**Kick-off memo: autonomous tomato harvesting robot**

Greenhouse growers can't find enough pickers for loose tomatoes. They need a self-driving machine that picks one fruit at a time and carries what it has picked. We plan to build 40 a year, at no more than €25,000 each in parts and assembly.

**Where it works**
- Aisles are 800 mm wide, on concrete or firm soil without rails. It turns on the spot at their ends. Pipes hang at 1,900 mm.
- Air is humid and condensing, with drips from above. It is wiped, never hosed.
- Our service lift takes 125 kg.

**What it picks**
- Fruit of 50 to 95 mm, hanging 250 to 1,050 mm above the floor and up to 600 mm from the aisle's centreline, on both sides.
- One fruit every 12 s, squeezed by no more than 20 N.
- Payload is 1 kg in the hand and 6 kg of picked fruit aboard, which a worker lifts off without tools.
- Growers will fit other hands, on an ISO 9409-1-50-4-M6 flange.

**Driving and supply**
- 0.4 m/s along the aisle.
- 48 V, 300 W on average, four hours on a charge. One person must be able to lift the battery out, so it stays under 15 kg.
- It must not tip in a hard stop, whatever the arm's pose and load.

**People**
- Crop workers share the aisle. Safety functions must reach PL d to ISO 13849-1, and near a person no nip may exceed 140 N.

We are a small machinery builder with an assembly hall and a toolroom. The usual regional suppliers do castings, rubber, circuit boards, forgings, sheet metal, mouldings, machining, extrusions, printing, gears, welding and coating.

# The design

**Reaching both rows from one aisle**

The hand has to cover 800 mm of height and 600 mm to either side, and the machine has to fit between the rows. I set the grip 679 mm from the shoulder: 250 mm of upper arm, 125 mm of forearm and 304 mm from wrist to pads. A shoulder on the centreline that swings 100° each way then serves both rows.

A six-axis arm on a fixed post is the obvious choice. I budget 8.6 kg for the arm, and with 1 kg of fruit the mean lever at full reach is about 0.36 m. Its shoulder would hold 9.6 × 9.81 × 0.36 = 34 N m all day, from a battery. If shoulder, elbow and wrist yaw all turn about vertical axes, gravity asks them for nothing, and one lift does the raising. I take that layout: a mast in front, 1,000 mm of stroke, and the tool axis travelling from 196 to 1,196 mm above the floor.

The picked fruit goes into two trays beside the mast, each 190 mm wide, which makes the machine 700 mm wide. A single crate on the rear hood would lie behind the mast, beyond the hand's reach.

**Lifting without sag or whirl**

Carriage, arm and fruit are budgeted at about 13 kg, but I size for 17 kg, or 167 N. One size 25 rail carries them on two blocks 183 mm apart. Twelve kilograms half a metre ahead give 59 N m, so each block sees some 320 N, which is little for this size. Two rails would have to be set parallel over 1.5 m, so I keep one, on a milled spine between two uprights. Four ties hold the spine to the left upright, and the nut's yoke passes on its right.

The ball screw is 20 mm thick with 20 mm lead. At 400 mm/s it turns at 1,200 rpm. With a 17 mm root and 1,240 mm between bearings, whirl is limited to about 15.1 × 10⁷ × 17 / 1,240² = 1,670 rpm. A 10 mm lead would need 2,400 rpm and fail. The 1.27 N m servo drives through a 2:1 belt, ideally giving 1.27 × 2 × 2π / 0.02 = 798 N, and I rate the lift at 400 N. The screw can be driven backwards, so the servo has a brake: the load asks 0.27 N m of its 1.3. The brake sits on the motor's side of the belt, so a broken belt would drop the arm. The belt gets a replacement interval. That only makes the fall rarer, so a second power-off brake has to sit on the screw itself, where holding the load asks 167 × 0.02 / 2π = 0.53 N m and catching it asks more. A sensor there has to let it fall in as soon as the screw no longer follows the motor.

**Four turning joints**

Stretched out with fruit, the arm has about 2 kg m² about the shoulder. At 25 N m it reaches 120°/s in 2 × 2.1 / 25 = 0.17 s. A 0.42 N m frameless motor with an 80:1 strain wave reducer gives 34 N m before losses. The reducer's crossed-roller bearing takes the tilting load.

A fourth strain wave unit at the elbow would be the tidy answer, but cost decides against it. A 30:1 gearmotor stands halfway along the upper arm and drives through a 3:1 toothed belt: 4.5 × 3 = 13.5 N m for a rated 12. The belt pulls 12 / 0.0358 = 335 N, so a cradle holds a second bearing beyond the small pulley. Yaw and roll share motor, housings and size 14 reducers, at 80:1 for 6 N m and 50:1 for 3 N m.

**Taking fruit without a knife**

A blade is a hazard beside workers and carries sap from plant to plant. The wrist already rolls, so I twist the fruit off. Two jaws open to 110 mm, driven by one pinion between two racks. The gearmotor's 0.45 N m on a 13 mm radius gives 17 N a jaw, and the driver's current limit holds it to 15 N. Holding 1 kg then needs friction of 9.8 / 30 = 0.33, within reach of soft EPDM pads. Each pad stands on a film force sensor. The front barrel ends in the ISO flange.

**A base that turns on the spot and stays down**

Steered front wheels can't turn it on the spot. Locked over by 30° on a 550 mm wheelbase, they still take the rear axle round a circle of 550 / tan 30° = 953 mm radius. So four fixed wheels steer by skidding, each with its own 30 N m gearmotor. The front tyres are 290 mm and the rear ones 340, and the controller allows for it. At 200°/s the front pair gives 0.5 m/s. If both front tyres carry all 1,174 N, fruit included, the 20 mm axle sees 587 × 55 = 32 N m at its outer bearing. Skidding sideways at a friction of 0.8 adds 470 × 145 = 68 N m. Together they give 128 MPa, about a third of C45's yield strength. That leaves out the keyway under the hub and the bending that reverses with each turn, so the axle's fatigue strength there has to be worked out before release.

Mast and arm put the weight well forward. Two small wheels beside the mast's foot skim the floor on soft springs. After 14.6 mm of rise their arms meet solid blocks and catch the machine.

**Forty a year**

That number pays for no mould, so mast caps, jaws and sensor housings are printed in PA12. Arm links, carriage and bridge are milled from 6061. Both uprights come from one extrusion, turned end for end. It has screw ports and a T-slot, and a year takes 80 × 1.645 = 132 m of it. Chassis and covers are laser-cut and folded 5052, while a steel tub of the same 4 mm would add about 14 kg. The front wall is 8 mm because it carries the mast. Drives, reducers, rail, screw, wheels, cameras and safety units are bought.

Power and data climb the uprights, cross to the carriage in two drag chains, and go on through hollow joints. A slip ring feeds the gripper, which may turn 270° each way. Covers lap or stand on foam, and the power board is varnished.

Chassis and mast are built apart and bolted together. Wheel drives, battery and electronics follow, then the arm from the shoulder outward, each joint built on the bench. Covers, trays and wheels come last. In service, with cap, lid and motor box off and the forearm's cables unplugged, the elbow belt lifts over its large pulley and the joint stays together. The battery lifts out through a hatch as wide as its bay.

**Against the brief**

- Aisle: met, 700 mm over the trays with the arm held ahead. Height: met, 1,700 mm.
- Mass: the budget is 97 kg, but the pieces add up to about 113 kg. Under 125 either way, to be weighed.
- Fruit zone: met, 196 to 1,196 mm high and 679 mm to each side. Fruit size: met, 110 mm of opening.
- Squeeze: 15 N by setting. Bruising, the 1 kg hold and twisting off are to be tested.
- 12 s a fruit: to be tested. The planned moves take about 8 s, but slow down when people are near.
- Tray loads: the trays hang on studs and lift off by hand. Each is laid out for 30 N, half of the 6 kg, but one layer of 68 mm fruit is at most three staggered rows of five, some 2.3 kg. The full 3 kg needs a second layer. On 7.5 mm of floor and liner it reaches at most 7.5 + 2 × 68 = 143.5 mm, so the walls are 145 mm high. Seven fruits of 95 mm, some 2.9 kg, fill one layer, and an eighth would stand up to 35 mm above the rim. At that size the two trays hold 5.8 kg below their rims, so the 6 kg is missed until the walls rise by as much. The hand lets go above the rim, so the first fruits fall about 175 mm onto the liner: bruising by that drop is to be tested.
- Flange: met. The barrel's 84 mm would keep off hands that centre on the standard's 63 mm rim, so it ends in a 63 mm collar, 7 mm long, and the sensor leads pass inside that. Speed: met going forward, 0.5 m/s; reversing is held to 0.3 m/s.
- Turning on the spot: to be tested on concrete and soil.
- Supply: to be tested. 1,320 Wh / 300 W = 4.4 h, so four hours take 91% of a new pack, and one that has lost a tenth falls short. It has to be replaced before then, or a larger pack chosen within the 15 kg. Battery: met, 11 kg.
- Tipping: missed on paper, and to be tested. I estimate that a 1.5 m/s² stop with the arm high and ahead and everything loaded just lifts the rear tyres. Going forward, the controller therefore stops at 1 m/s², which leaves them a third of their standing load and takes 0.5² / (2 × 1) = 0.125 m, and it holds the parking brakes off until the machine stands. A loss of power still drops those brakes at speed, and the small wheels' arms meet their blocks only when the rear tyres are 14.6 × 550 / 220 = 37 mm up. The blocks have to be lower, so that they catch the machine sooner. How much has to be worked out, with enough play left under them for rough soil and for turning on the spot.
- PL d and 140 N: to be validated. The lift is rated at 400 N, and its 13 kg alone weigh 128 N, so a safe limit on its force, upward as well as downward, still has to be worked out. At full fold the camera housing comes within 3 mm of the upper arm, so safe speed and torque limits always hold there. The switch that senses a tray is sure of aluminium only to 1.3 mm, and a full tray hangs about 1 mm away: that gap needs a sum with its tolerances.
- Drips and condensation: to be tested. The base is vented and drained, not sealed.
- Cost: not costed, so the €25,000 isn't shown; parts and assembly must be priced first. The belt-driven elbow, shared wrist parts, single rail, common extrusion and absence of moulds serve it.

The model below still lacks the screw's brake with its sensor, and the lower blocks against tipping. Both hold up its release, and until they are built and proven and the safety functions validated, nobody may work beside this machine.

design.py (build123d, millimetres) builds the pieces and their assembly, and ends with product, the parts list, where each made piece names the folder of its shop programs. Part 1 of 6:

FILE: design.py
"""Autonomous tomato harvester: skid-steer base, lift mast, SCARA arm, rolling wrist, two-jaw gripper and two fruit trays."""

import math
from functools import cache
from typing import NamedTuple

from build123d import *


# ---------------------------------------------------------------- Mast
HEIGHT = 1700
RECESS, MAST_FACE, MAST_SIDE = 54, 90, 127  # half widths: between the uprights, over their front faces, over all
MAST_DEPTH, MAST_WALL = 140, 2.5
BEVEL = MAST_SIDE - MAST_FACE
UPRIGHT = [(RECESS, 0), (MAST_FACE, 0), (MAST_SIDE, BEVEL), (MAST_SIDE, MAST_DEPTH), (RECESS, MAST_DEPTH)]
FOOT_Z, FOOT_T, CAP_T = 42, 10, 3
MAST_Z = FOOT_Z + FOOT_T
PORTS = [(60, 6), (121, 42), (121, 134)]  # screw ports of the upright's section
SLOT_X, SLOT_LIP, SLOT_ROOM = 74, 4, 9  # T-slot in the rear face
DUCT_X, DUCT_Z, DUCT_D, SWITCH_DUCT_D = 102, (320, 350), 24, 9  # cable holes from mast to chassis
WALL_DUCT_Y, WALL_DUCT_Z = 110, (1168, 1290, 1470, 1680)  # cable holes in the inner walls
RIVET_NUT_HOLE, KEY_HOLE = {4: 6.1, 6: 9.1}, 12.5
COVER_T, COVER_HALF = 2, 88
MAST_COVER, MOTOR_COVER = (396, 1439), (1440, 1697)  # from, to
WINDOW_HALF, WINDOW_Z = 32, (655, 920)
PANE_T, PANE_LAP = 2, 16  # a clear pane keeps fingers from the yoke that passes the window
MOTOR_COVER_Y = 232

# ---------------------------------------------------------------- Lift
LIFT_DOWN, LIFT_UP = 880, 120  # 1,000 stroke
RAIL_W, RAIL_H, RAIL_PITCH, RAIL_HOLES = 23, 22, 60, 26  # size 25 profile rail
BLOCK_W, BLOCK_L, BLOCK_H, BLOCK_HOLES = 48, 84, 40, 35  # its guide block
SPINE_W, SPINE_Y, SPINE_BACK = 30, 46, 81
RAIL_Y = SPINE_Y - RAIL_H
TIE_Z, TIE_T, TIE_LEG, TIE_Y = (352, 1012, 1252, 1432), 20, 10, (28, 118)  # ties from spine to left upright, clear of the drag chain's loop
SPINE_PINS, SPINE_PIN, SPINE_PIN_DEPTH = [(-9.5, 63.5), (9.5, 63.5)], 5, 8  # dowels at each end
SCREW_Y, SCREW_D, SCREW_LEAD, JOURNAL_D = 112, 20, 20, 15  # ball screw behind the spine
BRIDGE_Z, BRIDGE_T, TONGUE_T = 1620, 38, 8
BRIDGE_TOP = BRIDGE_Z + BRIDGE_T
FLOAT_Z, FLOAT_T, FLOAT_SEAT, FLOAT = 385, 30, 12, 1.5  # block of the lower bearing, which floats each way
LIFT_BELT = (5, 18, 36, 300, 15)  # pitch, teeth on motor and screw, length, width
SCREW_FOOT = FLOAT_Z + FLOAT_T - FLOAT_SEAT + FLOAT
LIFT_PULLEY_Z, LIFT_HUB_H, LIFT_PULLEY_W = 1675, 8, 17
CARRIAGE_Z, CARRIAGE_H, CARRIAGE_HALF, CARRIAGE_T = 1218, 255, 52, 14
CARRIAGE_BACK = SPINE_Y - BLOCK_H
CARRIAGE_FRONT = CARRIAGE_BACK - CARRIAGE_T
CARRIAGE_TOP = CARRIAGE_Z + CARRIAGE_H
BLOCK_Z = (1247, 1430)
YOKE_Z, YOKE_T, YOKE_HALF, YOKE_FOOT = 1325, 40, 34, 14
NUT_FLANGE_D, NUT_FLANGE_T = 58, 10  # the ball nut's flange lies flush in the yoke, which leaves the low buffer its whole stroke
TOP_BUFFER, TOP_SWITCH, LOW_BUFFER, LOW_SWITCH = (-29, 93), (28, 72), (26, 64), (26, 85)
MAGNET_D = 10  # trips each limit switch before the yoke meets its buffer
SWITCH_GAP, MAGNET_SEAT = 22, MAGNET_D + 0.2  # the limit switches stand further back than the buffers give
CHAIN_X, CHAIN_END_H, CHAIN_MOVING_Z, CHAIN_FIXED_Z = 45, 36, 1380, 1080  # two drag chains beside the rail
BEACON_Y, HEAD_BLOCK_H = 30, 56

# ---------------------------------------------------------------- Arm
LINK_1, LINK_2 = 250, 125
SHOULDER_Y = -96  # leaves a finger's 25 between upper arm and mast at both ends of the swing
SHOULDER_POSE, ELBOW_POSE, YAW_POSE, ROLL_POSE = -30, -65, 23, 40  # from straight ahead, plate upright
SHOULDER_RANGE, YAW_RANGE, ROLL_RANGE = 100, 150, 270  # each way
ELBOW_RANGE = 130  # each way: at 132 the camera housing on the short link 2 would meet link 1
SEAT_FIT = 0.02  # bearing seats in aluminium are this much under a pressed ring, and over one that slides or is glued
LEAD_IN, RING_LEAD_IN, SEAL_LEAD_IN = 0.5, 1, 1.5  # chamfers of seats, of the reducers' hidden seats, and the length of the O-ring's 30 degree ramp
OVERRUN, STOP_PIN, PIN_DEPTH, YAW_PIN_DEPTH = 1, 8, 10.5, 7.5  # hard stops lie OVERRUN degrees past the ranges
SHOULDER_STOP_R, ELBOW_STOP_R, YAW_STOP_R = 45, 35, 39.5
SHOULDER_Z, SHOULDER_H, SHOULDER_FLOOR, SHOULDER_INSET = 1283, 72, 8, 2
SHOULDER_LEDGE, FOREARM_LEDGE = 16, 12  # where the reducers' seats begin
SHOULDER_POCKET = 63
TURRET_D, TURRET_H, TURRET_ROOF, PLUG_X, DATA_X = 54, 35, 8, 10, -12
SHOULDER_BORE, SEAL_D, SEAL_CORD, SEAL_GROOVE = 84, 80, 2, (-4.4, -1.7)  # O-ring on the spigot of the lid
LINK_1_Z, LINK_1_T, LINK_R, LINK_ROOF = 1226, 56, 52, 6
LINK_DECK, ELBOW_BORE = 46, 78  # underside of the roof where it is thick, and the large pulley's room
LINK_2_T, LINK_2_HALF, LINK_2_END, LINK_GAP, LINK_2_FLOOR = 44, 48, 46, 16, 8
LID_T, PILOT = 2, 2
MOTOR_BOX_X, MOTOR_BOX_L, MOTOR_BOX_W, MOTOR_BOX_H = 121, 100, 68, 86
ELBOW_BELT = (5, 15, 45, 405, 20)  # pulls 335 N at rated torque, 500 at peak
BELT_SLACK, BELT_TAKE_UP = 8, 2  # the motor slides toward the elbow to take the belt, and away from it to tension it
CRADLE_X, CRADLE_HALF, CRADLE_T, CRADLE_HOLES = (-31, 35), 29, 10, ((-18, 28), (-24, 24))  # from the motor's axis
POST_X, POST_HALF, GEARHEAD_PILOT, WASHER_T = 17, 9, 28, 0.8  # the cradle's post stands inside the belt's loop
OUTBOARD, OUTBOARD_Z, OUTBOARD_EYE = (10, 19, 5), (3, 9), 25  # bearing under the small pulley, and the eye that holds it
OUTBOARD_PLAY, OUTBOARD_SHIM = 0.02, (10.1, 13, 1)  # its inner ring is bonded to the shaft's end (10 f7), and stops on a shim against the pulley
ELBOW_CAP_D, ELBOW_CAP_T, ELBOW_SEAL_D = 98, 3, 74  # flush in the top of link 1
ELBOW_PULLEY_Z, ELBOW_PULLEY_W, ELBOW_HUB_Z, ELBOW_MOTOR_Z, ELBOW_SHAFT_D, SHIM_T = 11, 22, 15, 44, 30, 0.5
ELBOW_PULLEY_TOP, ELBOW_RING, GEARHEAD_D, JACK_T = ELBOW_PULLEY_Z + ELBOW_PULLEY_W, (44, 64, 2), 45, 10
ELBOW_HOUSING_D, ELBOW_BEARING_Z, ELBOW_LAND, PULLEY_RECESS = 98, (-11, 7), 34, 54
ELBOW_LAND_Z = ELBOW_BEARING_Z[1] + 7 + SHIM_T
CAMERA_TURN, CAMERA_NOSE, CAMERA_HALF, CAMERA_R, CAMERA_H, CAMERA_Z = 42, 56, 35, 41, 88, 54
CAMERA_FOOT, SEAM_FOAM, SEAM = ((-68, LINK_2_END - 1), LINK_2_HALF - 1), 3, 2  # foam under the covers on the links, free and squeezed
YAW_FLANGE_D, YAW_FLANGE_T, NECK_D, STEM_D, STEM_FLATS, NECK_SEAT = 96, 10, 37, 18, 14, 42
TOE, HEEL, SOLE_T = 15, 9, 3  # the neck's foot, sunk in the wrist housing
TOOL_DROP = 90  # tool axis under link 2
# Along the tool, from the yaw axis
DOME_T, HOUSING_T, REAR_GROOVE, MID_END = -24, -13, (52, 66), 111
REAR_D, MID_D, FRONT_D, WAIST_D, WRIST_BORE = 90, 96, 84, 76, 73
ROLL_SEAT, ROLL_FLANGE_T, BARREL_T, FRONT_START, PLATE_T = 103, 112, 118, 131, 197
SPIGOT_D, SPIGOT_END = 68, 130
PORT_T, PORT_D, PORT_CABLE, PORT_LEAD, DRAIN_D = 76, 14, (0, 3), (4, -3), 3.5  # sealed cable entry on top, drain below
LAMP_T, LAMP_HALF, SEAM_T, SEAM_W, SEAM_DEPTH = 98, 13, 97, 1.8, 0.5
ISO_PILOT, ISO_CIRCLE, ISO_PIN, ISO_COLLAR = 31.5, 50, 6, (63, 7)  # tool flange ISO 9409-1-50-4-M6; its collar's diameter and length


class Key(NamedTuple):
    """Parallel key DIN 6885 A, with the depths of its seats."""
    width: float
    length: float
    in_shaft: float
    in_hub: float


KEYS = {10: Key(3, 16, 1.8, 1.4), 12: Key(4, 16, 2.5, 1.8), 14: Key(5, 16, 3, 2.3), 20: Key(6, 28, 3.5, 2.8)}  # by shaft diameter
SERVO_SHAFT_D, SCREW_END_D, GEARHEAD_SHAFT_D, PULLEY_KEY_Z = 14, 12, 10, 1


class Joint(NamedTuple):
    """Strain wave joint on its own axis: z = 0 where the ring seats, the motor above, the output below."""
    ring: float
    ring_circle: float
    output: float
    output_circle: float
    output_screw: int
    cup: float
    body: float
    cap_circle: float
    stator: float
    rotor: float
    shaft: float
    bearing: tuple
    tube: float
    collar: float


LARGE = Joint(80, 74, 60, 52, 4, 43, 68, 61, 54, 33, 20, (20, 32, 7), 14, 32)  # size 17
SMALL = Joint(70, 64, 50, 44, 3, 36, 57, 50, 43, 26, 15, (15, 24, 5), 10, 28)  # size 14
OUTPUT_Z, RING_H, FLANGE_TOP, STATOR_Z, STATOR_TOP, HOUSING_TOP, CAP_TOP, DRIVE_Z, TUBE_TOP = -11, 17, 22, 26, 44, 46, 53, 58, 65
FRONT_BEARING_Z, REAR_BEARING_Z, WAVE_T, PCB_T, LEAD_HOLE = 19.5, 44.5, 0.5, 1.6, 4.5
COLLAR_T, ROTOR_FLAT, ROTOR_FLAT_Z = 3, 0.8, (-4, 6)
RELIEF, SKIRT_H, SKIRT_T = 1, 2.5, 1.2  # the motor housing stands clear of the flexspline's diaphragm, and is centred on the reducer's rigid rim
SLIP_SPACER, SLIP_PLATE_T, SLIP_RING = 8, 2, (12.5, 20)  # capsule slip ring behind the roll joint's drive
SLIP_Z, SLIP_ROTOR_Z = DRIVE_Z + PCB_T + SLIP_SPACER + SLIP_PLATE_T, TUBE_TOP - 6

# ---------------------------------------------------------------- Gripper: x the way the jaws open, z from the plate's back
PLATE_HALF, PLATE_W, PLATE_THICK, MOTOR_SEAT = 114, 84, 10, 4
JAW_OPEN, JAW_STROKE = 37, 55  # each jaw from the middle, as it stands and at most
JAW_ROOT, JAW_TIP, JAW_W, JAW_T = 28, 168, 100, 44
PAD, PAD_T, PAD_SINK, PAD_Z = 50, 3, 1.5, 107  # centred on the roll axis, so that a fruit twists on the spot
SENSOR, SENSOR_T, LEAD_Y = 44, 0.5, -34  # the pad stands on this film force sensor alone; its lead runs beside the racks
MINI_RAIL, MINI_BLOCK_X, MINI_BLOCK_L, MINI_H = (16, 101), 31, 29, 10  # size 9 miniature rail
CARRIER_Z = PLATE_THICK + MINI_H
TONGUE_X, CARRIER_HALF, CARRIER_TOP = (8, 22), 24, 48
PINION_TEETH, MODULE, RACK_W, RACK_BACK, RACK_X = 26, 1, 8, 22, (-64, 46)
PINION_R = PINION_TEETH * MODULE / 2
BACKLASH, PRESSURE = 0.1, math.radians(20)
RACK_GAPS = [(k + 0.5) * math.pi * MODULE - JAW_OPEN for k in range(-8, 14)]
STOP_X = JAW_STROKE + RACK_X[1]
HAND_DUCT, HAND_DUCT_D = (0, -25), 8.5  # passes the sensors' plugs, inside the flange's collar
RAIL_RIB_H, CARRIER_RIB_H = 1.3, 3  # datum edges for rail, block and rack, which set the mesh
SENSOR_LEAD = [(0, PAD_Z - SENSOR / 2), (0, 74), (LEAD_Y, 48), (LEAD_Y, JAW_ROOT)]

# ---------------------------------------------------------------- Base
TUB_T, TUB_R, TUB_HALF, TUB_Z, TUB_END = 4, 5, 160, 80, 955
FRONT_WALL_T = 8  # carries the mast
TUB_Y, TUB_IN = MAST_DEPTH + FRONT_WALL_T, TUB_HALF - TUB_T
LEDGE_Y, LEDGE_Z, LEDGE_X, LIP_TOP = 195, 270, 172, 322
HOOD_HALF, HOOD_T, HOOD_Y, HOOD_Z, NOSE_Z, NOSE_CORNER = 190, 2, 330, 435, 395, (158, 192)
FRONT_WALL_TOP, NOSE_LAP, NOSE_SEAL_W = 388.8, 6, 5  # the nose cover laps the front wall, on a foam strip
HATCH_Y, HATCH_HALF, HOOD_END, CLINCH_HOLE = (768, TUB_END), TUB_IN, TUB_END + 12, 5.4  # the hatch is as wide as the battery's bay
BULKHEAD_Y, DECK_T = 802, 3
DECK_TOP = LEDGE_Z + DECK_T
FOAM_T, FOAM_GAP = 5, 3.5  # closed-cell foam is drawn free, and squeezed by 30%
BATTERY, BATTERY_Y, HANDLE = (280, 140, 227), 877, (18, 110, 38)
BATTERY_TOP = TUB_Z + TUB_T + FOAM_GAP + BATTERY[2]
FRONT_Y, WHEELBASE, FRONT_TYRE, REAR_TYRE, TYRE_W, RIM_D = 200, 550, 290, 340, 70, 170
# Along an axle, from the inner face of the tub's wall
AXLE_D, AXLE_FLANGE, AXLE_BOSS, AXLE_CIRCLE = 20, 96, 60, 76
GEARBOX_Z, AXLE_HOUSING_Z, AXLE_BEARING_Z, HUB_Z, HUB_FACE, WHEEL_Z, AXLE_END = -89, -27, (-24, 15), 29, 74, 77, 98
GEARBOX_MID, WHEEL_MOTOR_END = (GEARBOX_Z + AXLE_HOUSING_Z) / 2, 195
KEY_Z = (-58, 52)
OUTPUT_WHEEL = (60, 16)  # the gear on the hollow shaft, which the gearbox's own bearings locate
AXLE_COLLAR, AXLE_FLOAT = 4, 1  # the two bearings alone locate the axle; the gearbox's hollow shaft floats on its key
SMALL_WHEEL, SMALL_W, SMALL_X, SMALL_Y = 150, 34, 180, -20
CASTOR_X, CASTOR_Y, CASTOR_Z, CASTOR_STOP_Y = (128, 161), -2, (100, 225), 36
ARM_X, ARM_T, PIVOT, SPRING_Y, SPRING_Z, SPRING_L, CASTOR_SWING = 143, 15, (100, 80), 10, 83, 56, 7
PIVOT_PIN, PIVOT_BUSH, FORK_X, FORK_HALF, FORK_PAD, FORK_PLAY = (12, 40), 14, 170, 18, 22, 0.5  # the arm swings in a fork, on a pin held at both ends
# The small wheels guard against tipping and don't swivel, so they only skim the floor until their arms meet the blocks, 14.6 higher
SPRING_D, SPRING_WIRE, SPRING_COILS, SPRING_PRELOAD = 16, 1.6, 10, 10  # 2.2 N/mm: 24 N on each small wheel, 42 N at the stop
TRANSDUCER_D, TRANSDUCER_L, TRANSDUCER_Z = 16, 20, 188  # two ultrasonic heads, flush in the castor blocks, guard the way ahead
SPRING_X = ARM_X + ARM_T / 2
TRAY_X, TRAY_Y, TRAY_Z, TRAY, TRAY_T, LINER_T = 255, 190, 630, (190, 400, 145), 2.5, 5  # two layers of 68 fruit lie below the rim
BRACKET_Z, BRACKET_T = (657, 720), 5
BAR_T, BAR_HALF, BAR_Z, STUD_Y, STUD_Z, STUD_D, TRAY_LIFT = 6, 132, (13, 53), 120, 42, 7, 12  # each tray hangs on two studs of a bar
TRAY_SWITCH, TRAY_SWITCH_GAP, TRAY_DUCT_Z = (12, 50), 0.2, 620  # an inductive switch in each bar senses its tray's wall
TRAY_CLIP, TRAY_CLIP_DROP = (136, 673), 10  # the screw in each bracket's face holds a clip for that switch's cable
SIDE_BLOCK, SIDE_BLOCK_AT = (46, 60, 68), (90, 544)
HEAD_LEFT, HEAD_RIGHT = (200, 1538, 1700), (174, 1543, 1691)  # reach, underside, top
HEAD_FRONT, HEAD_SLANT, HEAD_BACK, HEAD_WALL, HEAD_Z, HEAD_DUCT = -20, 42, 74, 3, 1618, (58, 1590)
HEAD_COVER_T = 1.5
SCANNER_Z, BUMPER_Z, STRAP_T = 180, 105, 2
BUMPER_HALF, BUMPER_DEPTH = 260, 150  # spans the wheel tracks, and gives 80 before the scanner's shelf is met
REAR_GLAND_X, GLAND_Z = 168, 335  # their cables pass beside the battery, so that it lifts out
MAST_STOP_Z, PANEL_Y, CHARGE_Y, ANTENNA_Y = 1290, 670, 718, 520  # no hole in the hood lies over the power board
PANEL_UNIT, STOP_BOX_H, PANEL_HOLE, SPACER_D = 58, 44, 26, 8  # each unit stands on a foam gasket and two spacers
POWER_BOARD, POWER_BOARD_AT, STANDOFF = (120, 90), (85, 640), 10
UNITS = {  # length, width, height, x of each and y on the deck
    "Computer": (120, 110, 60, [-80], 330), "Lift drive": (110, 70, 30, [85], 310), "Motion controller": (100, 56, 26, [85], 395),
    "Wheel drive": (110, 90, 28, [-88, 88], 500), "Converter": (100, 56, 30, [-95], 610), "Safety relay": (100, 45, 90, [-95], 690),
    "Contactor": (46, 46, 56, [-55, 20], 740), "Main fuse": (56, 24, 26, [110], 745), "Charge fuse": (56, 24, 26, [110], 712), "Logic fuse": (56, 24, 26, [-110], 778),
    "Precharge relay": (36, 30, 30, [-125], 735), "Brake chopper": (100, 56, 26, [85], 215), "Ultrasonic unit": (100, 56, 26, [-85], 215)}
DECK_DUCT, DECK_DUCT_HALF = (0, 478), (12, 44)


# ---------------------------------------------------------------- Places
def belt_centres(pitch, small, large, length, _width):
    run = length - pitch * (small + large) / 2
    return (run + math.sqrt(run**2 - 2 * (pitch * (large - small) / math.pi) ** 2)) / 4


def polar(r, angle):
    return r * math.cos(math.radians(angle)), r * math.sin(math.radians(angle))


def ring(d, count, start=0, centre=(0, 0)):
    return [(centre[0] + x, centre[1] + y) for x, y in (polar(d / 2, start + 360 * k / count) for k in range(count))]


def grid(us, vs):
    return [(u, v) for u in us for v in vs]


def both(size, middle=0):
    return middle - size, middle + size


def mirrored(half):
    return half + [(-u, *rest) for u, *rest in reversed(half)]


def toward(way, corners):
    return [(way * u, *rest) for u, *rest in corners]


def spots(way, level, points):
    """Places on a face that looks along way ("+z", "-x", ...); points give the other two coordinates in their order."""
    k = "xyz".index(way[1])
    normal, across = [0, 0, 0], [0, 0, 0]
    normal[k], across[k == 0] = (1 if way[0] == "+" else -1), 1
    return [Plane((*p[:k], level, *p[k:]), across, normal).location for p in points]


def sides(level, points):
    return spots("+x", level, points) + spots("-x", -level, points)


def radial(r, z, angles):
    return [Rot(0, 0, a) * spots("+x", r, [(0, z)])[0] for a in angles]


HERE, FLIP, HALF_TURN = Location(), Rot(180, 0, 0), Rot(0, 0, 180)
LIFT_MOTOR_Y = SCREW_Y + belt_centres(*LIFT_BELT)
ELBOW_MOTOR_X = LINK_1 - belt_centres(*ELBOW_BELT)
FOOT_AT, MAST_AT, BRIDGE_AT, CAP_AT = (Pos(0, 0, z) for z in (FOOT_Z, MAST_Z, BRIDGE_Z, HEIGHT))
RAIL_AT, SCREW_AT = Pos(0, SPINE_Y, MAST_Z), Pos(0, SCREW_Y, SCREW_FOOT)
FLOAT_AT, YOKE_AT, BALL_NUT_AT, RETAINER_AT = (Pos(0, SCREW_Y, z) for z in (FLOAT_Z, YOKE_Z, YOKE_Z + NUT_FLANGE_T, BRIDGE_TOP))
LOW_RETAINER_AT = FLOAT_AT * Pos(0, 0, FLOAT_T)
LIFT_MOTOR_AT = Pos(0, LIFT_MOTOR_Y, BRIDGE_TOP - TONGUE_T)
MAST_COVER_AT, MOTOR_COVER_AT = (Pos(0, MAST_DEPTH, span[0]) for span in (MAST_COVER, MOTOR_COVER))
PANE_AT, TIE_AT = Pos(0, MAST_DEPTH + COVER_T, sum(WINDOW_Z) / 2), [Pos(0, 0, z) for z in TIE_Z]
CARRIAGE_AT, FLAG_AT = Pos(0, 0, CARRIAGE_Z), Pos(0, 0, CARRIAGE_TOP)
BLOCK_AT = [Pos(0, SPINE_Y, z) for z in BLOCK_Z]
CHAIN_MOVING_AT = [Pos(x, CARRIAGE_BACK, CHAIN_MOVING_Z) for x in both(CHAIN_X)]
CHAIN_FIXED_AT = [Pos(x, MAST_DEPTH, CHAIN_FIXED_Z) * HALF_TURN for x in both(CHAIN_X)]
SHOULDER_AT = Pos(0, SHOULDER_Y, SHOULDER_Z)
TURRET_AT = SHOULDER_AT * Pos(0, 0, SHOULDER_H)
LINK_1_AT = Pos(0, SHOULDER_Y, LINK_1_Z) * Rot(0, 0, SHOULDER_POSE - 90)
ELBOW_AT = LINK_1_AT * Pos(LINK_1, 0, 0)
ELBOW_MOTOR_AT = LINK_1_AT * Pos(ELBOW_MOTOR_X, 0, ELBOW_MOTOR_Z)
ELBOW_DRIVE_AT = LINK_1_AT * Pos(58, 0, LINK_1_T - LINK_ROOF) * Rot(0, 0, 90) * FLIP
MOTOR_BOX_AT = LINK_1_AT * Pos(MOTOR_BOX_X, 0, LINK_1_T)
CRADLE_AT, JACK_AT = LINK_1_AT * Pos(ELBOW_MOTOR_X, 0, 0), LINK_1_AT * Pos(ELBOW_MOTOR_X + 30 + BELT_SLACK, 0, LINK_1_T)
ELBOW_CAP_AT = ELBOW_AT * Pos(0, 0, LINK_1_T - ELBOW_CAP_T)
READ_HEAD_AT = ELBOW_AT * Pos(sum(ELBOW_RING[:2]) / 4, 0, LINK_DECK) * FLIP
LINK_2_AT = ELBOW_AT * Pos(0, 0, -LINK_GAP - LINK_2_T) * Rot(0, 0, ELBOW_POSE)
ELBOW_SHAFT_AT = ELBOW_AT * Rot(0, 0, ELBOW_POSE)
CAMERA_FOOT_AT = LINK_2_AT * Pos(LINK_2, 0, LINK_2_T)
CAMERA_AT = CAMERA_FOOT_AT * Rot(0, 0, CAMERA_TURN)
YAW_AT = LINK_2_AT * Pos(LINK_2, 0, LINK_2_FLOOR + OUTPUT_Z + PILOT - YAW_FLANGE_T) * Rot(0, 0, YAW_POSE)  # underside of the yaw flange
NECK_DROP = TOOL_DROP + LINK_2_FLOOR + OUTPUT_Z + PILOT - YAW_FLANGE_T
WRIST_AT = YAW_AT * Plane((0, 0, -NECK_DROP), (0, 0, 1), (1, 0, 0)).location  # x up, z along the tool
HAND_AT = WRIST_AT * Rot(0, 0, ROLL_POSE)
PLATE_AT = HAND_AT * Pos(0, 0, PLATE_T)
JAW_AT = [PLATE_AT * turn * Pos(JAW_OPEN, 0, 0) for turn in (HERE, HALF_TURN)]
LAMP_AT, PORT_AT = (WRIST_AT * at for at in spots("+x", MID_D / 2 - 1, [(0, LAMP_T), (0, PORT_T)]))
# Each strain wave joint: its size, where its fixed side lies, and how far its output is turned
JOINTS = {"Shoulder": (LARGE, SHOULDER_AT * Pos(0, 0, SHOULDER_FLOOR), SHOULDER_POSE - 90),
          "Yaw": (SMALL, LINK_2_AT * Pos(LINK_2, 0, LINK_2_FLOOR), YAW_POSE),
          "Roll": (SMALL, WRIST_AT * Pos(0, 0, ROLL_SEAT) * FLIP, -ROLL_POSE)}
TUB_AT, FRONT_WALL_AT, BULKHEAD_AT, REAR_WALL_AT = (Pos(0, y, TUB_Z) for y in (TUB_Y, MAST_DEPTH, BULKHEAD_Y, TUB_END))
DECK_AT, HOOD_AT, HATCH_AT = Pos(0, DECK_DUCT[1], LEDGE_Z), Pos(0, HOOD_Y, HOOD_Z), Pos(0, sum(HATCH_Y) / 2, HOOD_Z + FOAM_GAP)
NOSE_RUN = HOOD_Y - TUB_Y - 1
NOSE_SLOPE = math.atan2(HOOD_Z - HOOD_T - 2 - NOSE_Z, NOSE_RUN)  # its rear edge passes under the hood's eave
NOSE_TOP = Plane((0, 0.5, -HOOD_T / math.cos(NOSE_SLOPE)), (1, 0, 0), (0, -math.sin(NOSE_SLOPE), math.cos(NOSE_SLOPE)))
NOSE_AT, STRAP_AT = Pos(0, TUB_Y, NOSE_Z), Pos(0, BATTERY_Y, BATTERY_TOP)
WHEELS = {f"{end} {side} wheel": Plane((way * TUB_IN, y, d / 2), (0, toward, 0), (way, 0, 0)).location  # x along the motor
          for end, y, d, toward in (("front", FRONT_Y, FRONT_TYRE, 1), ("rear", FRONT_Y + WHEELBASE, REAR_TYRE, -1))
          for side, way in (("left", -1), ("right", 1))}
AXLE_AT = list(WHEELS.values())
CASTOR_AT = {way: Pos(way * CASTOR_X[0], *PIVOT) for way in (-1, 1)}
TRANSDUCER_AT = spots("-y", CASTOR_Y, grid(both(sum(CASTOR_X) / 2), [TRANSDUCER_Z]))
TRANSDUCER_DUCTS = spots("+y", TUB_Y, grid(both(sum(CASTOR_X) / 2), [TRANSDUCER_Z]))
TRAY_AT = [Pos(-TRAY_X, TRAY_Y, TRAY_Z) * HALF_TURN, Pos(TRAY_X, TRAY_Y, TRAY_Z)]
STUD_SEATS = spots("+x", -TRAY[0] / 2, grid(both(STUD_Y), [STUD_Z]))
TRAY_SWITCH_SEAT = spots("-x", -TRAY[0] / 2 - BAR_T - BRACKET_T, [(0, sum(BAR_Z) / 2)])[0]  # where its lock nut bears
TRAY_SWITCH_AT = [at * TRAY_SWITCH_SEAT * Pos(0, 0, TRAY_SWITCH_GAP - BAR_T - BRACKET_T) for at in TRAY_AT]
TRAY_DUCTS = spots("+y", MAST_DEPTH, grid(both(DUCT_X), [TRAY_DUCT_Z]))
BRACKET_AT = {way: Pos(way * SLOT_X, MAST_DEPTH, BRACKET_Z[0]) for way in (-1, 1)}
SIDE_BLOCK_PLACES = sides(MAST_SIDE, [SIDE_BLOCK_AT])
HEAD_AT = {way: Pos(way * MAST_SIDE, 0, HEAD_Z) for way in (-1, 1)}
HEAD_CAMERA_AT = {way: Plane((way * (reach - HEAD_SLANT / 2), HEAD_FRONT + HEAD_SLANT / 2, HEAD_Z), (0, 0, 1), (way, -1, 0)).location
                  for way, reach in ((-1, HEAD_LEFT[0]), (1, HEAD_RIGHT[0]))}
HEAD_COVER_AT, VENT_AT = Pos(0, HEAD_FRONT, 0), spots("-y", HEAD_FRONT - HEAD_COVER_T, [(-134, 1598)])[0]
PINION_GRUB = spots("+y", 5.5, [(0, CARRIER_Z + 2.5)])[0]
UNIT_AT = {name: [Pos(x, y, DECK_TOP) for x in xs] for name, (*_, xs, y) in UNITS.items()}
POWER_AT = Pos(*POWER_BOARD_AT, LEDGE_Z + STANDOFF)
MAIN_SWITCH_AT, HOOD_STOP_AT, CHARGE_AT, RESET_AT = spots("+z", HOOD_Z + SEAM, [(-110, PANEL_Y), (0, PANEL_Y), (110, CHARGE_Y), (-110, PANEL_Y - 80)])
ANTENNA_AT, MAST_STOP_AT = Pos(0, ANTENNA_Y, HOOD_Z + SEAM), spots("+y", MAST_DEPTH + COVER_T + SEAM, [(CHAIN_X, MAST_STOP_Z)])[0] * Rot(0, 0, 90)
SHELF_AT, BUMPER_AT = Pos(0, TUB_END + TUB_T, SCANNER_Z), Pos(0, TUB_END + TUB_T, BUMPER_Z)
SCANNER_AT = SHELF_AT * Pos(0, 42, 0)

# ---------------------------------------------------------------- Screwed joints
PITCH = {3: 0.5, 4: 0.7, 5: 0.8, 6: 1, 8: 1.25, 10: 1.5, 12: 1.75, 16: 2}
CLEARANCE = {2.9: 3.4, 3: 3.4, 3.5: 3.9, 4: 4.5, 5: 5.5, 6: 6.6, 8: 9, 10: 11}
COUNTERBORE = {2.9: 6.2, 3: 6.2, 3.5: 7.2, 4: 7.8, 5: 9.5, 6: 11, 8: 14.5}
CAP, BUTTON, SUNK, TAPPING, GRUB = "ISO4762", "ISO7380", "ISO10642", "TAPPING", "ISO4026"


class Screws(NamedTuple):
    """Like screws of one joint. seats: where their heads bear, z out; grip: what they clamp."""
    standard: str
    size: float
    length: float
    grip: float
    seats: list


def on(places, seats):
    return [place * seat for place in (places if isinstance(places, list) else [places]) for seat in seats]


def ring_screws(joint):
    return Screws(CAP, 3, 30, FLANGE_TOP, spots("+z", FLANGE_TOP, ring(joint.ring_circle, 8, 22.5)))


def cap_screws(joint):
    return Screws(CAP, 3, 20, DRIVE_Z + PCB_T - HOUSING_TOP, spots("+z", DRIVE_Z + PCB_T, ring(joint.cap_circle, 4, 45)))


def output_screws(joint):
    length, grip = (16, 8) if joint is LARGE else (10, 4.5)
    return Screws(CAP, joint.output_screw, length, grip, spots("-z", OUTPUT_Z - grip, ring(joint.output_circle, 8, 22.5)))


def collar_screws(joint):
    return Screws(SUNK, 3, 6, COLLAR_T - 0.2, spots("-z", OUTPUT_Z + 0.2, ring((joint.collar + joint.tube) / 2, 3)))


def placed(screws, places):
    return screws._replace(seats=on(places, screws.seats))


def slot_screws(thickness, heights):
    return Screws(BUTTON, 5, 12 if thickness < 4 else 16, thickness, spots("+y", MAST_DEPTH + thickness, grid(both(SLOT_X), heights)))


def unit_screws(name):
    length, width = UNITS[name][:2]
    return spots("+z", 3, grid(both(length / 2 + 6), both(width / 2 - 10) if width > 80 else [0]))


RING_SCREWS = {name: placed(ring_screws(joint), at) for name, (joint, at, _) in JOINTS.items()}
DRIVE_SCREWS = {name: placed(cap_screws(JOINTS[name][0]), JOINTS[name][1]) for name in ("Shoulder", "Yaw")}
SLIP_PLATE_SCREWS = Screws(CAP, 3, 30, SLIP_Z - HOUSING_TOP, spots("+z", SLIP_Z, ring(SMALL.cap_circle, 4, 45)))  # these hold the roll joint's drive and cap too
SLIP_RING_SCREWS = Screws(CAP, 3, 5, 2.5, spots("+z", SLIP_Z + 2.5, ring(19.5, 2, 45)))
COLLAR_SCREWS = {name: placed(collar_screws(joint), at * Rot(0, 0, turn)) for name, (joint, at, turn) in JOINTS.items()}
OUTPUT_SCREWS = {name: placed(output_screws(joint), at * Rot(0, 0, turn)) for name, (joint, at, turn) in JOINTS.items()}
SPINE_ENDS = [(0, 55), (0, 72)]
RAIL_SCREWS = Screws(CAP, 6, 25, 13, spots("-y", SPINE_Y - 13, [(0, MAST_Z + RAIL_PITCH * (k + 0.5)) for k in range(RAIL_HOLES)]))
PORT_SCREWS = Screws(CAP, 6, 25, FOOT_T, spots("-z", FOOT_Z, [(way * x, y) for way in (-1, 1) for x, y in PORTS]))
SPINE_FOOT_SCREWS = Screws(CAP, 6, 25, FOOT_T, spots("-z", FOOT_Z, SPINE_ENDS))
SPINE_HEAD_SCREWS = Screws(CAP, 6, 25, 12, spots("+z", BRIDGE_Z + 12, SPINE_ENDS))
TIE_SPINE_SCREWS = Screws(CAP, 6, 35, SPINE_W - 7, on(TIE_AT, spots("+x", SPINE_W / 2 - 7, [(y, 0) for _, y in SPINE_ENDS])))
TIE_WALL_SCREWS = Screws(CAP, 6, 25, TIE_LEG, on(TIE_AT, spots("+x", TIE_LEG - RECESS, [(TIE_Y[0] + 7, 0), (TIE_Y[1] - 7, 0)])))
BRIDGE_HOLES = grid((58, 104), [BRIDGE_Z + BRIDGE_T / 2])  # the head boxes cover the front key holes, plugs the rear ones
BRIDGE_SCREWS = Screws(CAP, 6, 16, MAST_WALL, sides(RECESS + MAST_WALL, BRIDGE_HOLES))
RAIL_END_SCREWS = Screws(BUTTON, 5, 12, 3, spots("-y", RAIL_Y - 3, grid(both(12), [FOOT_Z + FOOT_T / 2])))
HEAD_BLOCK_SCREWS = Screws(CAP, 5, 20, 10, spots("-y", SPINE_Y - 10, grid(both(34), (1628, 1650))))
RETAINER_SCREWS, LOW_RETAINER_SCREWS = (Screws(CAP, 4, 12, 3, on(at, spots("+z", 3, ring(44, 4, 45)))) for at in (RETAINER_AT, LOW_RETAINER_AT))
LIFT_MOTOR_SCREWS = Screws(CAP, 5, 16, TONGUE_T, on(LIFT_MOTOR_AT, spots("+z", TONGUE_T, ring(70, 4, 45))))  # 60 mm servo flange
FLOAT_SCREWS = Screws(CAP, 5, 20, 10, spots("-x", -SPINE_W / 2 - 10, grid([66], both(7, FLOAT_Z + FLOAT_T / 2))))
BLOCK_SCREWS = Screws(CAP, 6, 12, 5, on(BLOCK_AT, spots("-y", -BLOCK_H - 5, grid(both(BLOCK_HOLES / 2), both(BLOCK_HOLES / 2)))))  # the blocks are tapped 8 deep
YOKE_SCREWS = Screws(CAP, 6, 16, 5.5, spots("-y", CARRIAGE_BACK - 5.5, grid(both(26), both(10, YOKE_Z + YOKE_T / 2))))
NUT_SCREWS = Screws(CAP, 6, 20, NUT_FLANGE_T, on(BALL_NUT_AT, spots("-z", -NUT_FLANGE_T, [polar(23.5, a) for a in (22.5, 157.5, 202.5, 337.5)])))
SHOULDER_SCREWS = Screws(CAP, 6, 16, 5.5, spots("+y", CARRIAGE_FRONT + SHOULDER_INSET + 5.5, grid(both(42), both(23, SHOULDER_Z + SHOULDER_H / 2))))
FLAG_SCREWS = Screws(BUTTON, 4, 10, 3, spots("+z", CARRIAGE_TOP + 3, grid(both(40), [CARRIAGE_BACK - CARRIAGE_T / 2])))
STRIP_AT = Pos(-30, CARRIAGE_FRONT, 1443)
STRIP_SCREWS = Screws(BUTTON, 3, 8, 3, on(STRIP_AT, spots("-y", -3, grid([0], both(21)))))
CHAIN_HOLES = grid([0], both(10, CHAIN_END_H / 2))
CHAIN_MOVING_SCREWS = Screws(CAP, 3, 10, 6, on(CHAIN_MOVING_AT, spots("-y", -6, CHAIN_HOLES)))
CHAIN_FIXED_SCREWS = Screws(BUTTON, 3, 6, COVER_T, on(CHAIN_FIXED_AT, spots("-y", -COVER_T, CHAIN_HOLES)))
CAP_SCREWS = Screws(TAPPING, 2.9, 13, MAST_WALL, spots("-y", 0, grid((-82, -71, 71, 82), [1672])))
MAST_SCREWS = Screws(BUTTON, 8, 20, FRONT_WALL_T, spots("+y", TUB_Y, grid(both(SLOT_X), (110, 240, 370))))
MAST_COVER_SCREWS, MOTOR_COVER_SCREWS = slot_screws(COVER_T, (460, 780, 1100, 1414)), slot_screws(COVER_T, (1465, 1672))
PANE_SCREWS = Screws(BUTTON, 4, 6, PANE_T, spots("+y", MAST_DEPTH + COVER_T + PANE_T, grid(both(WINDOW_HALF + PANE_LAP / 2), (WINDOW_Z[0], sum(WINDOW_Z) / 2, WINDOW_Z[1]))))
BRACKET_SCREWS = slot_screws(BRACKET_T, (BRACKET_Z[0] + 11, BRACKET_Z[1] - 11))
TRAY_SCREWS = Screws(BUTTON, 5, 10, BRACKET_T, on(TRAY_AT, spots("-x", -TRAY[0] / 2 - BAR_T - BRACKET_T, grid(both(28), [sum(BAR_Z) / 2]))))  # bar to bracket
TRAY_CLIP_SCREWS = Screws(BUTTON, 4, 10, BRACKET_T, spots("-y", MAST_DEPTH, grid(both(TRAY_CLIP[0]), [TRAY_CLIP[1]])))
TRAY_CLIP_AT = on(TRAY_CLIP_SCREWS.seats, [Pos(0, 0, -BRACKET_T) * Rot(0, 0, 90)])
SIDE_BLOCK_SCREWS = Screws(CAP, 4, 16, 8, on(SIDE_BLOCK_PLACES, spots("+z", 8, grid(both(23.5), [0]))))
HEAD_SCREWS = Screws(BUTTON, 4, 12, HEAD_WALL, sides(MAST_SIDE + HEAD_WALL, grid([HEAD_DUCT[0]], (1566, 1660))))
HEAD_CAMERA_SCREWS = Screws(TAPPING, 2.9, 13, 3, on(list(HEAD_CAMERA_AT.values()), spots("+z", 3, grid((-63, 0, 63), both(22)) + grid(both(65), [0]))))
HEAD_COVER_SCREWS = {way: Screws(TAPPING, 2.9, 9.5, HEAD_COVER_T, spots("-y", HEAD_FRONT - HEAD_COVER_T, toward(way, grid(xs, [size[1] + 10]) + [(xs[0], 1672)])))
                     for way, size, xs in ((-1, HEAD_LEFT, (103, 125)), (1, HEAD_RIGHT, [100]))}
TURRET_SCREWS = Screws(BUTTON, 3, 10, 4, on(TURRET_AT, spots("+z", 4, ring(94, 4, 45))))
LID_1_POINTS = [(-45, 0), *grid((15, 88, 192), both(45))]
LID_1_SCREWS = Screws(BUTTON, 3, 8, LID_T, on(LINK_1_AT, spots("-z", 0, LID_1_POINTS)))
LID_2_POINTS = grid((-39, 72), both(41))
LID_2_SCREWS = Screws(BUTTON, 3, 8, LID_T, on(LINK_2_AT, spots("-z", 0, LID_2_POINTS)))
ELBOW_MOTOR_SCREWS = Screws(BUTTON, 4, 16, ELBOW_MOTOR_Z - LINK_DECK + CRADLE_T, on(CRADLE_AT, spots("-z", LINK_DECK - CRADLE_T, ring(37, 4, 45))))
CRADLE_SCREWS = Screws(BUTTON, 4, 20, CRADLE_T + WASHER_T, on(CRADLE_AT, spots("-z", LINK_DECK - CRADLE_T - WASHER_T, grid(*CRADLE_HOLES))))
ELBOW_CAP_SCREWS = Screws(SUNK, 3, 8, ELBOW_CAP_T - 0.2, on(ELBOW_CAP_AT, spots("+z", ELBOW_CAP_T - 0.2, [polar(44, a) for a in (-105, 0, 105)])))  # they let the cap go on one way only
JACK_BLOCK_SCREWS = Screws(CAP, 4, 16, JACK_T, on(JACK_AT, spots("+z", JACK_T, grid([0], both(14)))))
JACK_SCREW = Screws(GRUB, 4, 20, 0, on(LINK_1_AT, spots("+x", ELBOW_MOTOR_X + GEARHEAD_D / 2 + 20, [(0, LINK_1_T + JACK_T / 2)])))
READ_HEAD_SCREWS = Screws(CAP, 3, 8, 3, on(READ_HEAD_AT, spots("+z", 3, grid([0], both(9.5)))))
ELBOW_DRIVE_SCREWS = Screws(CAP, 3, 8, 3, on(ELBOW_DRIVE_AT, spots("+z", 3, grid(both(17), [0]))))
MOTOR_BOX_SCREWS = Screws(TAPPING, 3.5, 19, LINK_ROOF, on(MOTOR_BOX_AT, spots("-z", -LINK_ROOF, grid(both(44), both(28)))))
ELBOW_HOUSING_SCREWS = Screws(CAP, 4, 16, 8, on(ELBOW_AT, spots("-z", -8, [polar(44.5, a) for a in (-100, -50, 0, 50, 100)])))
PULLEY_SCREWS = Screws(CAP, 4, 12, 6, on(ELBOW_SHAFT_AT, spots("+z", ELBOW_HUB_Z + 12, ring(22.5, 6))))
ELBOW_SHAFT_SCREWS = Screws(CAP, 4, 12, 6, on(LINK_2_AT, spots("-z", LINK_2_T - PILOT - 6, ring(46, 6))))
CAMERA_HOUSING_SCREWS = Screws(BUTTON, 4, 12, 4, on(LINK_2_AT, spots("+z", LINK_2_T + 4, [(LINK_2 + 37, -39), (LINK_2 - 37, -39), (LINK_2 - 37, 39)])))
CAMERA_SCREWS = Screws(BUTTON, 3, 20, CAMERA_HALF - 21, on(CAMERA_AT, spots("+y", CAMERA_HALF, grid((36, 47), [CAMERA_Z + 14]) + [(36, CAMERA_Z - 12)])))
NECK_SCREWS = Screws(CAP, 4, 12, 3.5, on(YAW_AT, spots("+z", 3.5, ring(27, 4, 45))))
STEM_SCREW = Screws(CAP, 8, 20, 5, on(WRIST_AT, spots("-x", NECK_SEAT - 5, [(0, 0)])))
DOME_SCREWS = Screws(TAPPING, 2.9, 13, 4.5, on(WRIST_AT, radial(WRIST_BORE / 2 + 4.5, -3, (90, 270))))
LAMP_SCREWS = Screws(CAP, 3, 12, 7, on(LAMP_AT, spots("+z", 7, grid([0], both(8)))))
WRIST_SIDE_SCREWS = Screws(BUTTON, 3, 6, 0, on(WRIST_AT, radial(MID_D / 2 - 1, 86, (90, 270))))  # they close two mounting points
BARREL_SCREWS = Screws(SUNK, 3, 10, (WAIST_D - SPIGOT_D) / 2, on(HAND_AT, radial(WAIST_D / 2 - 0.2, 124, (45, 135, 225, 300))))  # one stands aside, so that the gripper goes on one way only
GRIPPER_BOARD_D, GRIPPER_BOARD_HOLES = 66, ring(58, 3, 90)
GRIPPER_BOARD_AT = HAND_AT * Pos(0, 0, SPIGOT_END)
GRIPPER_BOARD_SCREWS = Screws(CAP, 3, 6, PCB_T, on(GRIPPER_BOARD_AT, spots("+z", PCB_T, GRIPPER_BOARD_HOLES)))
PLATE_SCREWS = Screws(CAP, 6, 12, 3.5, on(PLATE_AT, spots("+z", 3.5, ring(ISO_CIRCLE, 4, 45))))
JAW_MOTOR_SCREWS = Screws(CAP, 3, 8, 2.8, on(PLATE_AT, spots("+z", MOTOR_SEAT + 2.8, grid([0], both(8.5)))))
MINI_RAIL_AT = [PLATE_AT, PLATE_AT * HALF_TURN]
MINI_RAIL_SCREWS = Screws(CAP, 3, 14, PLATE_THICK, on(MINI_RAIL_AT, spots("-z", 0, grid((56, 76, 96), [0]))))
CARRIER_SCREWS = Screws(CAP, 3, 6, 3.5, on(JAW_AT, spots("+z", CARRIER_Z + 3.5, grid(both(5, MINI_BLOCK_X), both(7.5)))))  # the blocks are tapped 3 deep
RACK_SCREWS = Screws(CAP, 3, 10, 4.8, on(JAW_AT, spots("+z", CARRIER_Z + 4.8, grid((28, 40), [18]))))
JAW_SCREWS = Screws(CAP, 4, 25, 15, on(JAW_AT, spots("+x", TONGUE_X[1] + 15, grid(both(15), [39]))))
STOP_SCREWS = Screws(TAPPING, 3.5, 19, PLATE_THICK, on(MINI_RAIL_AT, spots("-z", 0, grid([107.5], both(13)))))
TROUGH_SCREWS = Screws(TAPPING, 2.9, 13, 3, on(PLATE_AT, spots("-z", PLATE_THICK - 3, grid(both(71), [LEAD_Y + 2]))))
AXLE_HOUSING_SCREWS = Screws(CAP, 6, 16, TUB_T, spots("+z", TUB_T, ring(AXLE_CIRCLE, 4)))
GEARBOX_SCREWS = Screws(CAP, 6, 75, AXLE_HOUSING_Z - GEARBOX_Z, spots("-z", GEARBOX_Z, ring(AXLE_CIRCLE, 4, 45)))
WHEEL_SCREWS = Screws(CAP, 8, 16, 3, spots("+z", HUB_FACE + 3, ring(68, 4, 45)))
CASTOR_SCREWS = Screws(CAP, 8, 20, FRONT_WALL_T, spots("+y", TUB_Y, grid(both(sum(CASTOR_X) / 2), (CASTOR_Z[0] + 15, CASTOR_Z[1] - 15))))
TRANSDUCER_SCREWS = Screws(GRUB, 4, 8, 0, sides(sum(CASTOR_X) / 2 + (TRANSDUCER_D - 0.1) / 2 + 8, [(CASTOR_Y + TRANSDUCER_L / 2, TRANSDUCER_Z)]))
DECK_SCREWS = Screws(BUTTON, 4, 8, DECK_T, spots("+z", DECK_TOP, grid(both(LEDGE_X), (225, 580, 785))))
NOSE_SCREWS = Screws(BUTTON, 4, 6, HOOD_T, sides(HOOD_HALF, grid((235, 310), [306])))
NOSE_TOP_SCREWS = Screws(BUTTON, 4, 6, HOOD_T, on(NOSE_AT * NOSE_TOP.location, spots("+z", HOOD_T, mirrored([(145, 22), (165, 100)]))))  # they close four mounting points
HOOD_SCREWS = Screws(BUTTON, 4, 6, HOOD_T, sides(HOOD_HALF, grid((360, 600, 925), [306])))

HATCH_SCREWS = Screws(BUTTON, 4, 10, HOOD_T, on(HATCH_AT, spots("+z", HOOD_T, grid(both(HATCH_HALF + 14), both(70)))))
STRAP_FOOT_SCREWS = Screws(BUTTON, 4, 8, STRAP_T, spots("+z", DECK_TOP + STRAP_T, grid(both(16), [784])))
STRAP_WALL_SCREWS = Screws(BUTTON, 4, 8, TUB_T, spots("+y", TUB_END + TUB_T, grid(both(16), [BATTERY_TOP + 20])))
UNIT_SCREWS = Screws(BUTTON, 3, 6, 3, [seat for name in UNITS for seat in on(UNIT_AT[name], unit_screws(name))])
POWER_HOLES = grid(both(POWER_BOARD[0] / 2 - 5), both(POWER_BOARD[1] / 2 - 5))
POWER_SCREWS = Screws(CAP, 3, 6, PCB_T, on(POWER_AT, spots("+z", PCB_T, POWER_HOLES)))
PANEL_AT = [MAIN_SWITCH_AT, HOOD_STOP_AT, CHARGE_AT, RESET_AT, ANTENNA_AT]
PANEL_SEATS = Screws(BUTTON, 4, 10, HOOD_T + SEAM, spots("-z", -HOOD_T - SEAM, grid(both(21), [0])))
PANEL_SCREWS = placed(PANEL_SEATS, PANEL_AT + [MAST_STOP_AT])
SHELF_SCREWS = Screws(BUTTON, 4, 8, 3, on(SHELF_AT, spots("+y", 3, grid(both(16), [-24]))))
SCANNER_SCREWS = Screws(BUTTON, 4, 8, 3, on(SCANNER_AT, spots("-z", -3, grid(both(18), [0]))))
BUMPER_SCREWS = Screws(BUTTON, 4, 8, 3, on(BUMPER_AT, spots("+y", 3, grid((-135, -45, 45, 135), [26]))))
REAR_GLANDS = spots("+y", TUB_END + TUB_T, grid(both(REAR_GLAND_X), [GLAND_Z]))


# ---------------------------------------------------------------- Features
CUT = Mode.SUBTRACT
PLANES = {"z": Plane.XY, "x": Plane.YZ, "y": Plane.XZ}


def shape(corners, plane=Plane.XY):
    """A closed outline; a third value rounds that corner, or chamfers it if negative."""
    with BuildSketch(plane) as drawn:
        Polygon(*[c[:2] for c in corners], align=None)
        for u, v, size in (c for c in corners if len(c) > 2 and c[2]):
            corner = drawn.vertices().sort_by_distance((u, v, 0))[0]
            fillet(corner, size) if size > 0 else chamfer(corner, -size)
    return drawn.sketch


def oblong(us, vs, r=0):
    return [(us[0], vs[0], r), (us[1], vs[0], r), (us[1], vs[1], r), (us[0], vs[1], r)]


def prism(axis, span, corners, mode=Mode.ADD):
    plane = PLANES[axis].offset(-span[0] if axis == "y" else span[0])
    extrude(shape(corners, plane), span[1] - span[0], [int(a == axis) for a in "xyz"], mode=mode)


def block(xs, ys, zs, r=0, mode=Mode.ADD):
    prism("z", zs, oblong(xs, ys, r), mode)


def rod(d, zs, centres=((0, 0),), mode=Mode.ADD):
    with Locations(*[(x, y, zs[0]) for x, y in centres]):
        Cylinder(d / 2, zs[1] - zs[0], align=(Align.CENTER, Align.CENTER, Align.MIN), mode=mode)


def turned(profile, mode=Mode.ADD):
    """Revolves (diameter, z) corners about z."""
    revolve(shape([(d / 2, *rest) for d, *rest in profile], Plane.XZ), Axis.Z, mode=mode)


def slots(d, run, zs, centres, mode=Mode.ADD):
    """Long holes, or bosses, along x."""
    with BuildSketch(Plane.XY.offset(zs[0])) as drawn:
        with Locations(*centres):
            SlotCenterToCenter(run, d)
    extrude(drawn.sketch, zs[1] - zs[0], (0, 0, 1), mode=mode)


def lead_in(d, z, length=LEAD_IN, centre=(0, 0), angle=45):
    """Chamfers the mouth of a bore that opens upward at z."""
    with Locations((*centre, z)):
        Cone(d / 2, d / 2 + length * math.tan(math.radians(angle)), length, align=(Align.CENTER, Align.CENTER, Align.MAX), mode=CUT)


def holes(places, d, depth, start=0, mode=CUT):
    with Locations(*[p * Pos(0, 0, -start) for p in places]):
        Cylinder(d / 2, depth, align=(Align.CENTER, Align.CENTER, Align.MAX), mode=mode)


def seats_in(screws, piece_at, pick):
    return [piece_at.inverse() * seat for seat in screws.seats[pick]]


ALL = slice(None)


def half(screws, which):
    count = len(screws.seats) // 2
    return slice(which * count, (which + 1) * count)


def cleared(screws, piece_at=HERE, sink=0, pick=ALL, play=0):
    """Clearance holes through the grip, counterbored by sink."""
    seats = seats_in(screws, piece_at, pick)
    holes(seats, CLEARANCE[screws.size] + play, screws.grip + sink, -sink)
    if sink:
        holes(seats, COUNTERBORE[screws.size] + play, sink, -sink)


def countersunk(screws, piece_at=HERE, depth=0):
    """For M3 heads that lie 0.2 under the face."""
    for seat in seats_in(screws, piece_at, ALL):
        with Locations(seat * Pos(0, 0, 0.2)):
            Cone(1.7, 3.56, 1.86, align=(Align.CENTER, Align.CENTER, Align.MAX), mode=CUT)
        holes([seat], CLEARANCE[3], depth or screws.grip)


def thread_depth(screws):
    return math.ceil(2 * (screws.length - screws.grip + 1.5 * PITCH[screws.size])) / 2


def tapped(screws, piece_at=HERE, through=0, pick=ALL):
    """Tapped holes under the grip: blind with their core holes, or through a wall of that thickness. Tapping screws get a pilot."""
    seats = seats_in(screws, piece_at, pick)
    if screws.standard == TAPPING:
        return holes(seats, round(0.78 * screws.size, 1), through or screws.length - screws.grip + 1.5, screws.grip)
    holes(seats, screws.size, through or thread_depth(screws), screws.grip)
    if not through:
        holes(seats, core(screws.size), thread_depth(screws) + math.ceil(3.2 * PITCH[screws.size]) / 2, screws.grip)


def core(size):
    return round(size - PITCH[size] + 0.001, 1)


def threads(screws, piece_at=HERE, through=0, pick=ALL):
    """The same holes, as a bought unit lists them."""
    return [{"male": False, "d": screws.size, "pitch": PITCH[screws.size], "from": point(s, 0, 0, -screws.grip),
             "to": point(s, 0, 0, -screws.grip - (through or thread_depth(screws)))} for s in seats_in(screws, piece_at, pick)]


def point(place, x=0, y=0, z=0):
    return [round(v, 3) for v in (place * Pos(x, y, z)).position]


def way_of(place, x=0, y=0, z=1):
    return [round(v, 6) for v in ((place * Pos(x, y, z)).position - place.position).normalized()]


def stop_groove(centre, r, middle, swing, zs):
    """The arc in which a stop pin runs, with 0.5 of play on each side."""
    reach = swing + OVERRUN - math.degrees(0.5 / r)
    with BuildSketch(Plane.XY.offset(zs[0])) as groove:
        with BuildLine(mode=Mode.PRIVATE) as path:
            CenterArc(centre, r, middle - reach, 2 * reach)
        SlotArc(path.edges()[0], STOP_PIN + 1)
    extrude(groove.sketch, zs[1] - zs[0], (0, 0, 1), mode=CUT)


def key_seat(d, z, mode):
    """The key of a shaft along z, on its +y side, or its seat."""
    key = KEYS[d]
    with BuildSketch(Plane.XZ.offset(key.in_shaft - d / 2)) as seat:
        with Locations((0, z)):
            SlotOverall(key.length, key.width, 90)
    extrude(seat.sketch, key.width, (0, 1, 0), mode=mode)


def keyway(d, zs):
    block(both(KEYS[d].width / 2 + 0.01), (0, d / 2 + KEYS[d].in_hub), zs, mode=CUT)


def pulley_d(pitch, teeth):
    return pitch * teeth / math.pi - 0.228 * pitch


def toothed_section(pitch, teeth):  # round grooves
    with BuildSketch() as section:
        Circle(pulley_d(pitch, teeth) / 2)
        with Locations(*ring(pulley_d(pitch, teeth) - 0.2 * pitch, teeth)):
            Circle(0.3 * pitch, mode=CUT)
    return section.sketch


def toothed(pitch, teeth, zs):
    extrude(Pos(0, 0, zs[0]) * toothed_section(pitch, teeth), zs[1] - zs[0], (0, 0, 1))


def panel(plane, corners, t):
    extrude(shape(corners, plane), t, plane.z_dir)


def flange(sheet, a, b, angle, leg, t, r):
    """Bends a flange from the sheet's edge a to b, with the sheet on its left; positive toward the sheet's z.
    leg: a length, or a function that gives its outline. Returns its plane: x from b to a, y outward."""
    a, b, up = sheet.from_local_coords((*a, 0)), sheet.from_local_coords((*b, 0)), sheet.z_dir
    along, hinge = (b - a).normalized(), b + up * (t + r if angle > 0 else -r)
    axis = Axis(hinge, along if angle < 0 else -along)
    add(Solid.revolve(Face(Wire.make_polygon([a, b, b + up * t, a + up * t])), abs(angle), axis))
    plane = Plane(hinge + (b - hinge).rotate(axis, abs(angle)), -along, up.rotate(axis, abs(angle)))
    width = (b - a).length
    panel(plane, leg(plane, width) if callable(leg) else [(0, 0), (width, 0), (width, leg), (0, leg)], t)
    return plane


def rounded_leg(length, r):
    return lambda _, width: [(0, 0), (width, 0), (width, length, r), (0, length, r)]


# ---------------------------------------------------------------- Mast and lift
def upright_section(way):
    """Hollow extrusion with three open screw ports and a T-slot."""
    w, slot_floor = MAST_WALL, MAST_DEPTH - SLOT_LIP - SLOT_ROOM
    skew = w * math.tan(math.radians(22.5))
    outside = shape(toward(way, [(*c, 1) for c in UPRIGHT]))
    room = shape(toward(way, [(RECESS + w, w), (MAST_FACE - skew, w), (MAST_SIDE - w, BEVEL + skew), (MAST_SIDE - w, MAST_DEPTH - w), (SLOT_X + 11, MAST_DEPTH - w, 1),
                              (SLOT_X + 11, slot_floor - w, 2), (RECESS + w, slot_floor - w, 1)]))
    slot = shape([(way * SLOT_X + u, v) for u, v in mirrored([(4.2, MAST_DEPTH), (4.2, MAST_DEPTH - SLOT_LIP), (8.5, MAST_DEPTH - SLOT_LIP), (8.5, slot_floor)])])
    void = shape(toward(way, oblong((RECESS + w, SLOT_X - 11), (slot_floor, MAST_DEPTH - w), 1)))
    with BuildSketch() as section:
        add(outside)
        add([room, slot, void], mode=CUT)
        for (x, y), mouth in zip(PORTS, (45, 157, 225)):
            with Locations(Pos(way * x, y) * Rot(0, 0, 90 - way * (90 - mouth))):
                Circle(5.2)
                Circle(core(6) / 2, mode=CUT)
                Rectangle(5.4, 2.6, align=(Align.MIN, Align.CENTER), mode=CUT)
    return section.sketch


def upright(way):
    side, outward = ("+x", 0) if way > 0 else ("-x", 1), int(way > 0)
    with BuildPart() as piece:
        extrude(upright_section(way), HEIGHT - CAP_T - MAST_Z, (0, 0, 1))
        tapped(PORT_SCREWS, MAST_AT, pick=half(PORT_SCREWS, outward))
        cleared(BRIDGE_SCREWS, MAST_AT, pick=half(BRIDGE_SCREWS, side[1]))
        holes(seats_in(BRIDGE_SCREWS, MAST_AT, half(BRIDGE_SCREWS, side[1])), KEY_HOLE, MAST_WALL, RECESS + MAST_WALL - MAST_SIDE)  # for the key
        cleared(CAP_SCREWS, MAST_AT, pick=half(CAP_SCREWS, outward))
        for screws in (HEAD_SCREWS, SIDE_BLOCK_SCREWS):
            holes(seats_in(screws, MAST_AT, half(screws, side[1])), RIVET_NUT_HOLE[4], MAST_WALL, screws.grip)
        if way < 0:
            holes(seats_in(TIE_WALL_SCREWS, MAST_AT, ALL), RIVET_NUT_HOLE[6], MAST_WALL, TIE_LEG)
        holes(spots(side[0], way * MAST_SIDE, [(y, z - MAST_Z) for y, z in (HEAD_DUCT, SIDE_BLOCK_AT)]), 14, MAST_WALL)
        holes(spots("+y", MAST_DEPTH, [(way * DUCT_X, z - MAST_Z) for z in DUCT_Z]), DUCT_D, MAST_WALL)
        holes([MAST_AT.inverse() * TRAY_DUCTS[outward]], SWITCH_DUCT_D, MAST_WALL)
        holes(spots(side[0], way * (RECESS + MAST_WALL), [(WALL_DUCT_Y, z - MAST_Z) for z in WALL_DUCT_Z]), DUCT_D, MAST_WALL)
    return piece.part


def make_left_upright():
    return upright(-1)


def make_right_upright():
    return upright(1)
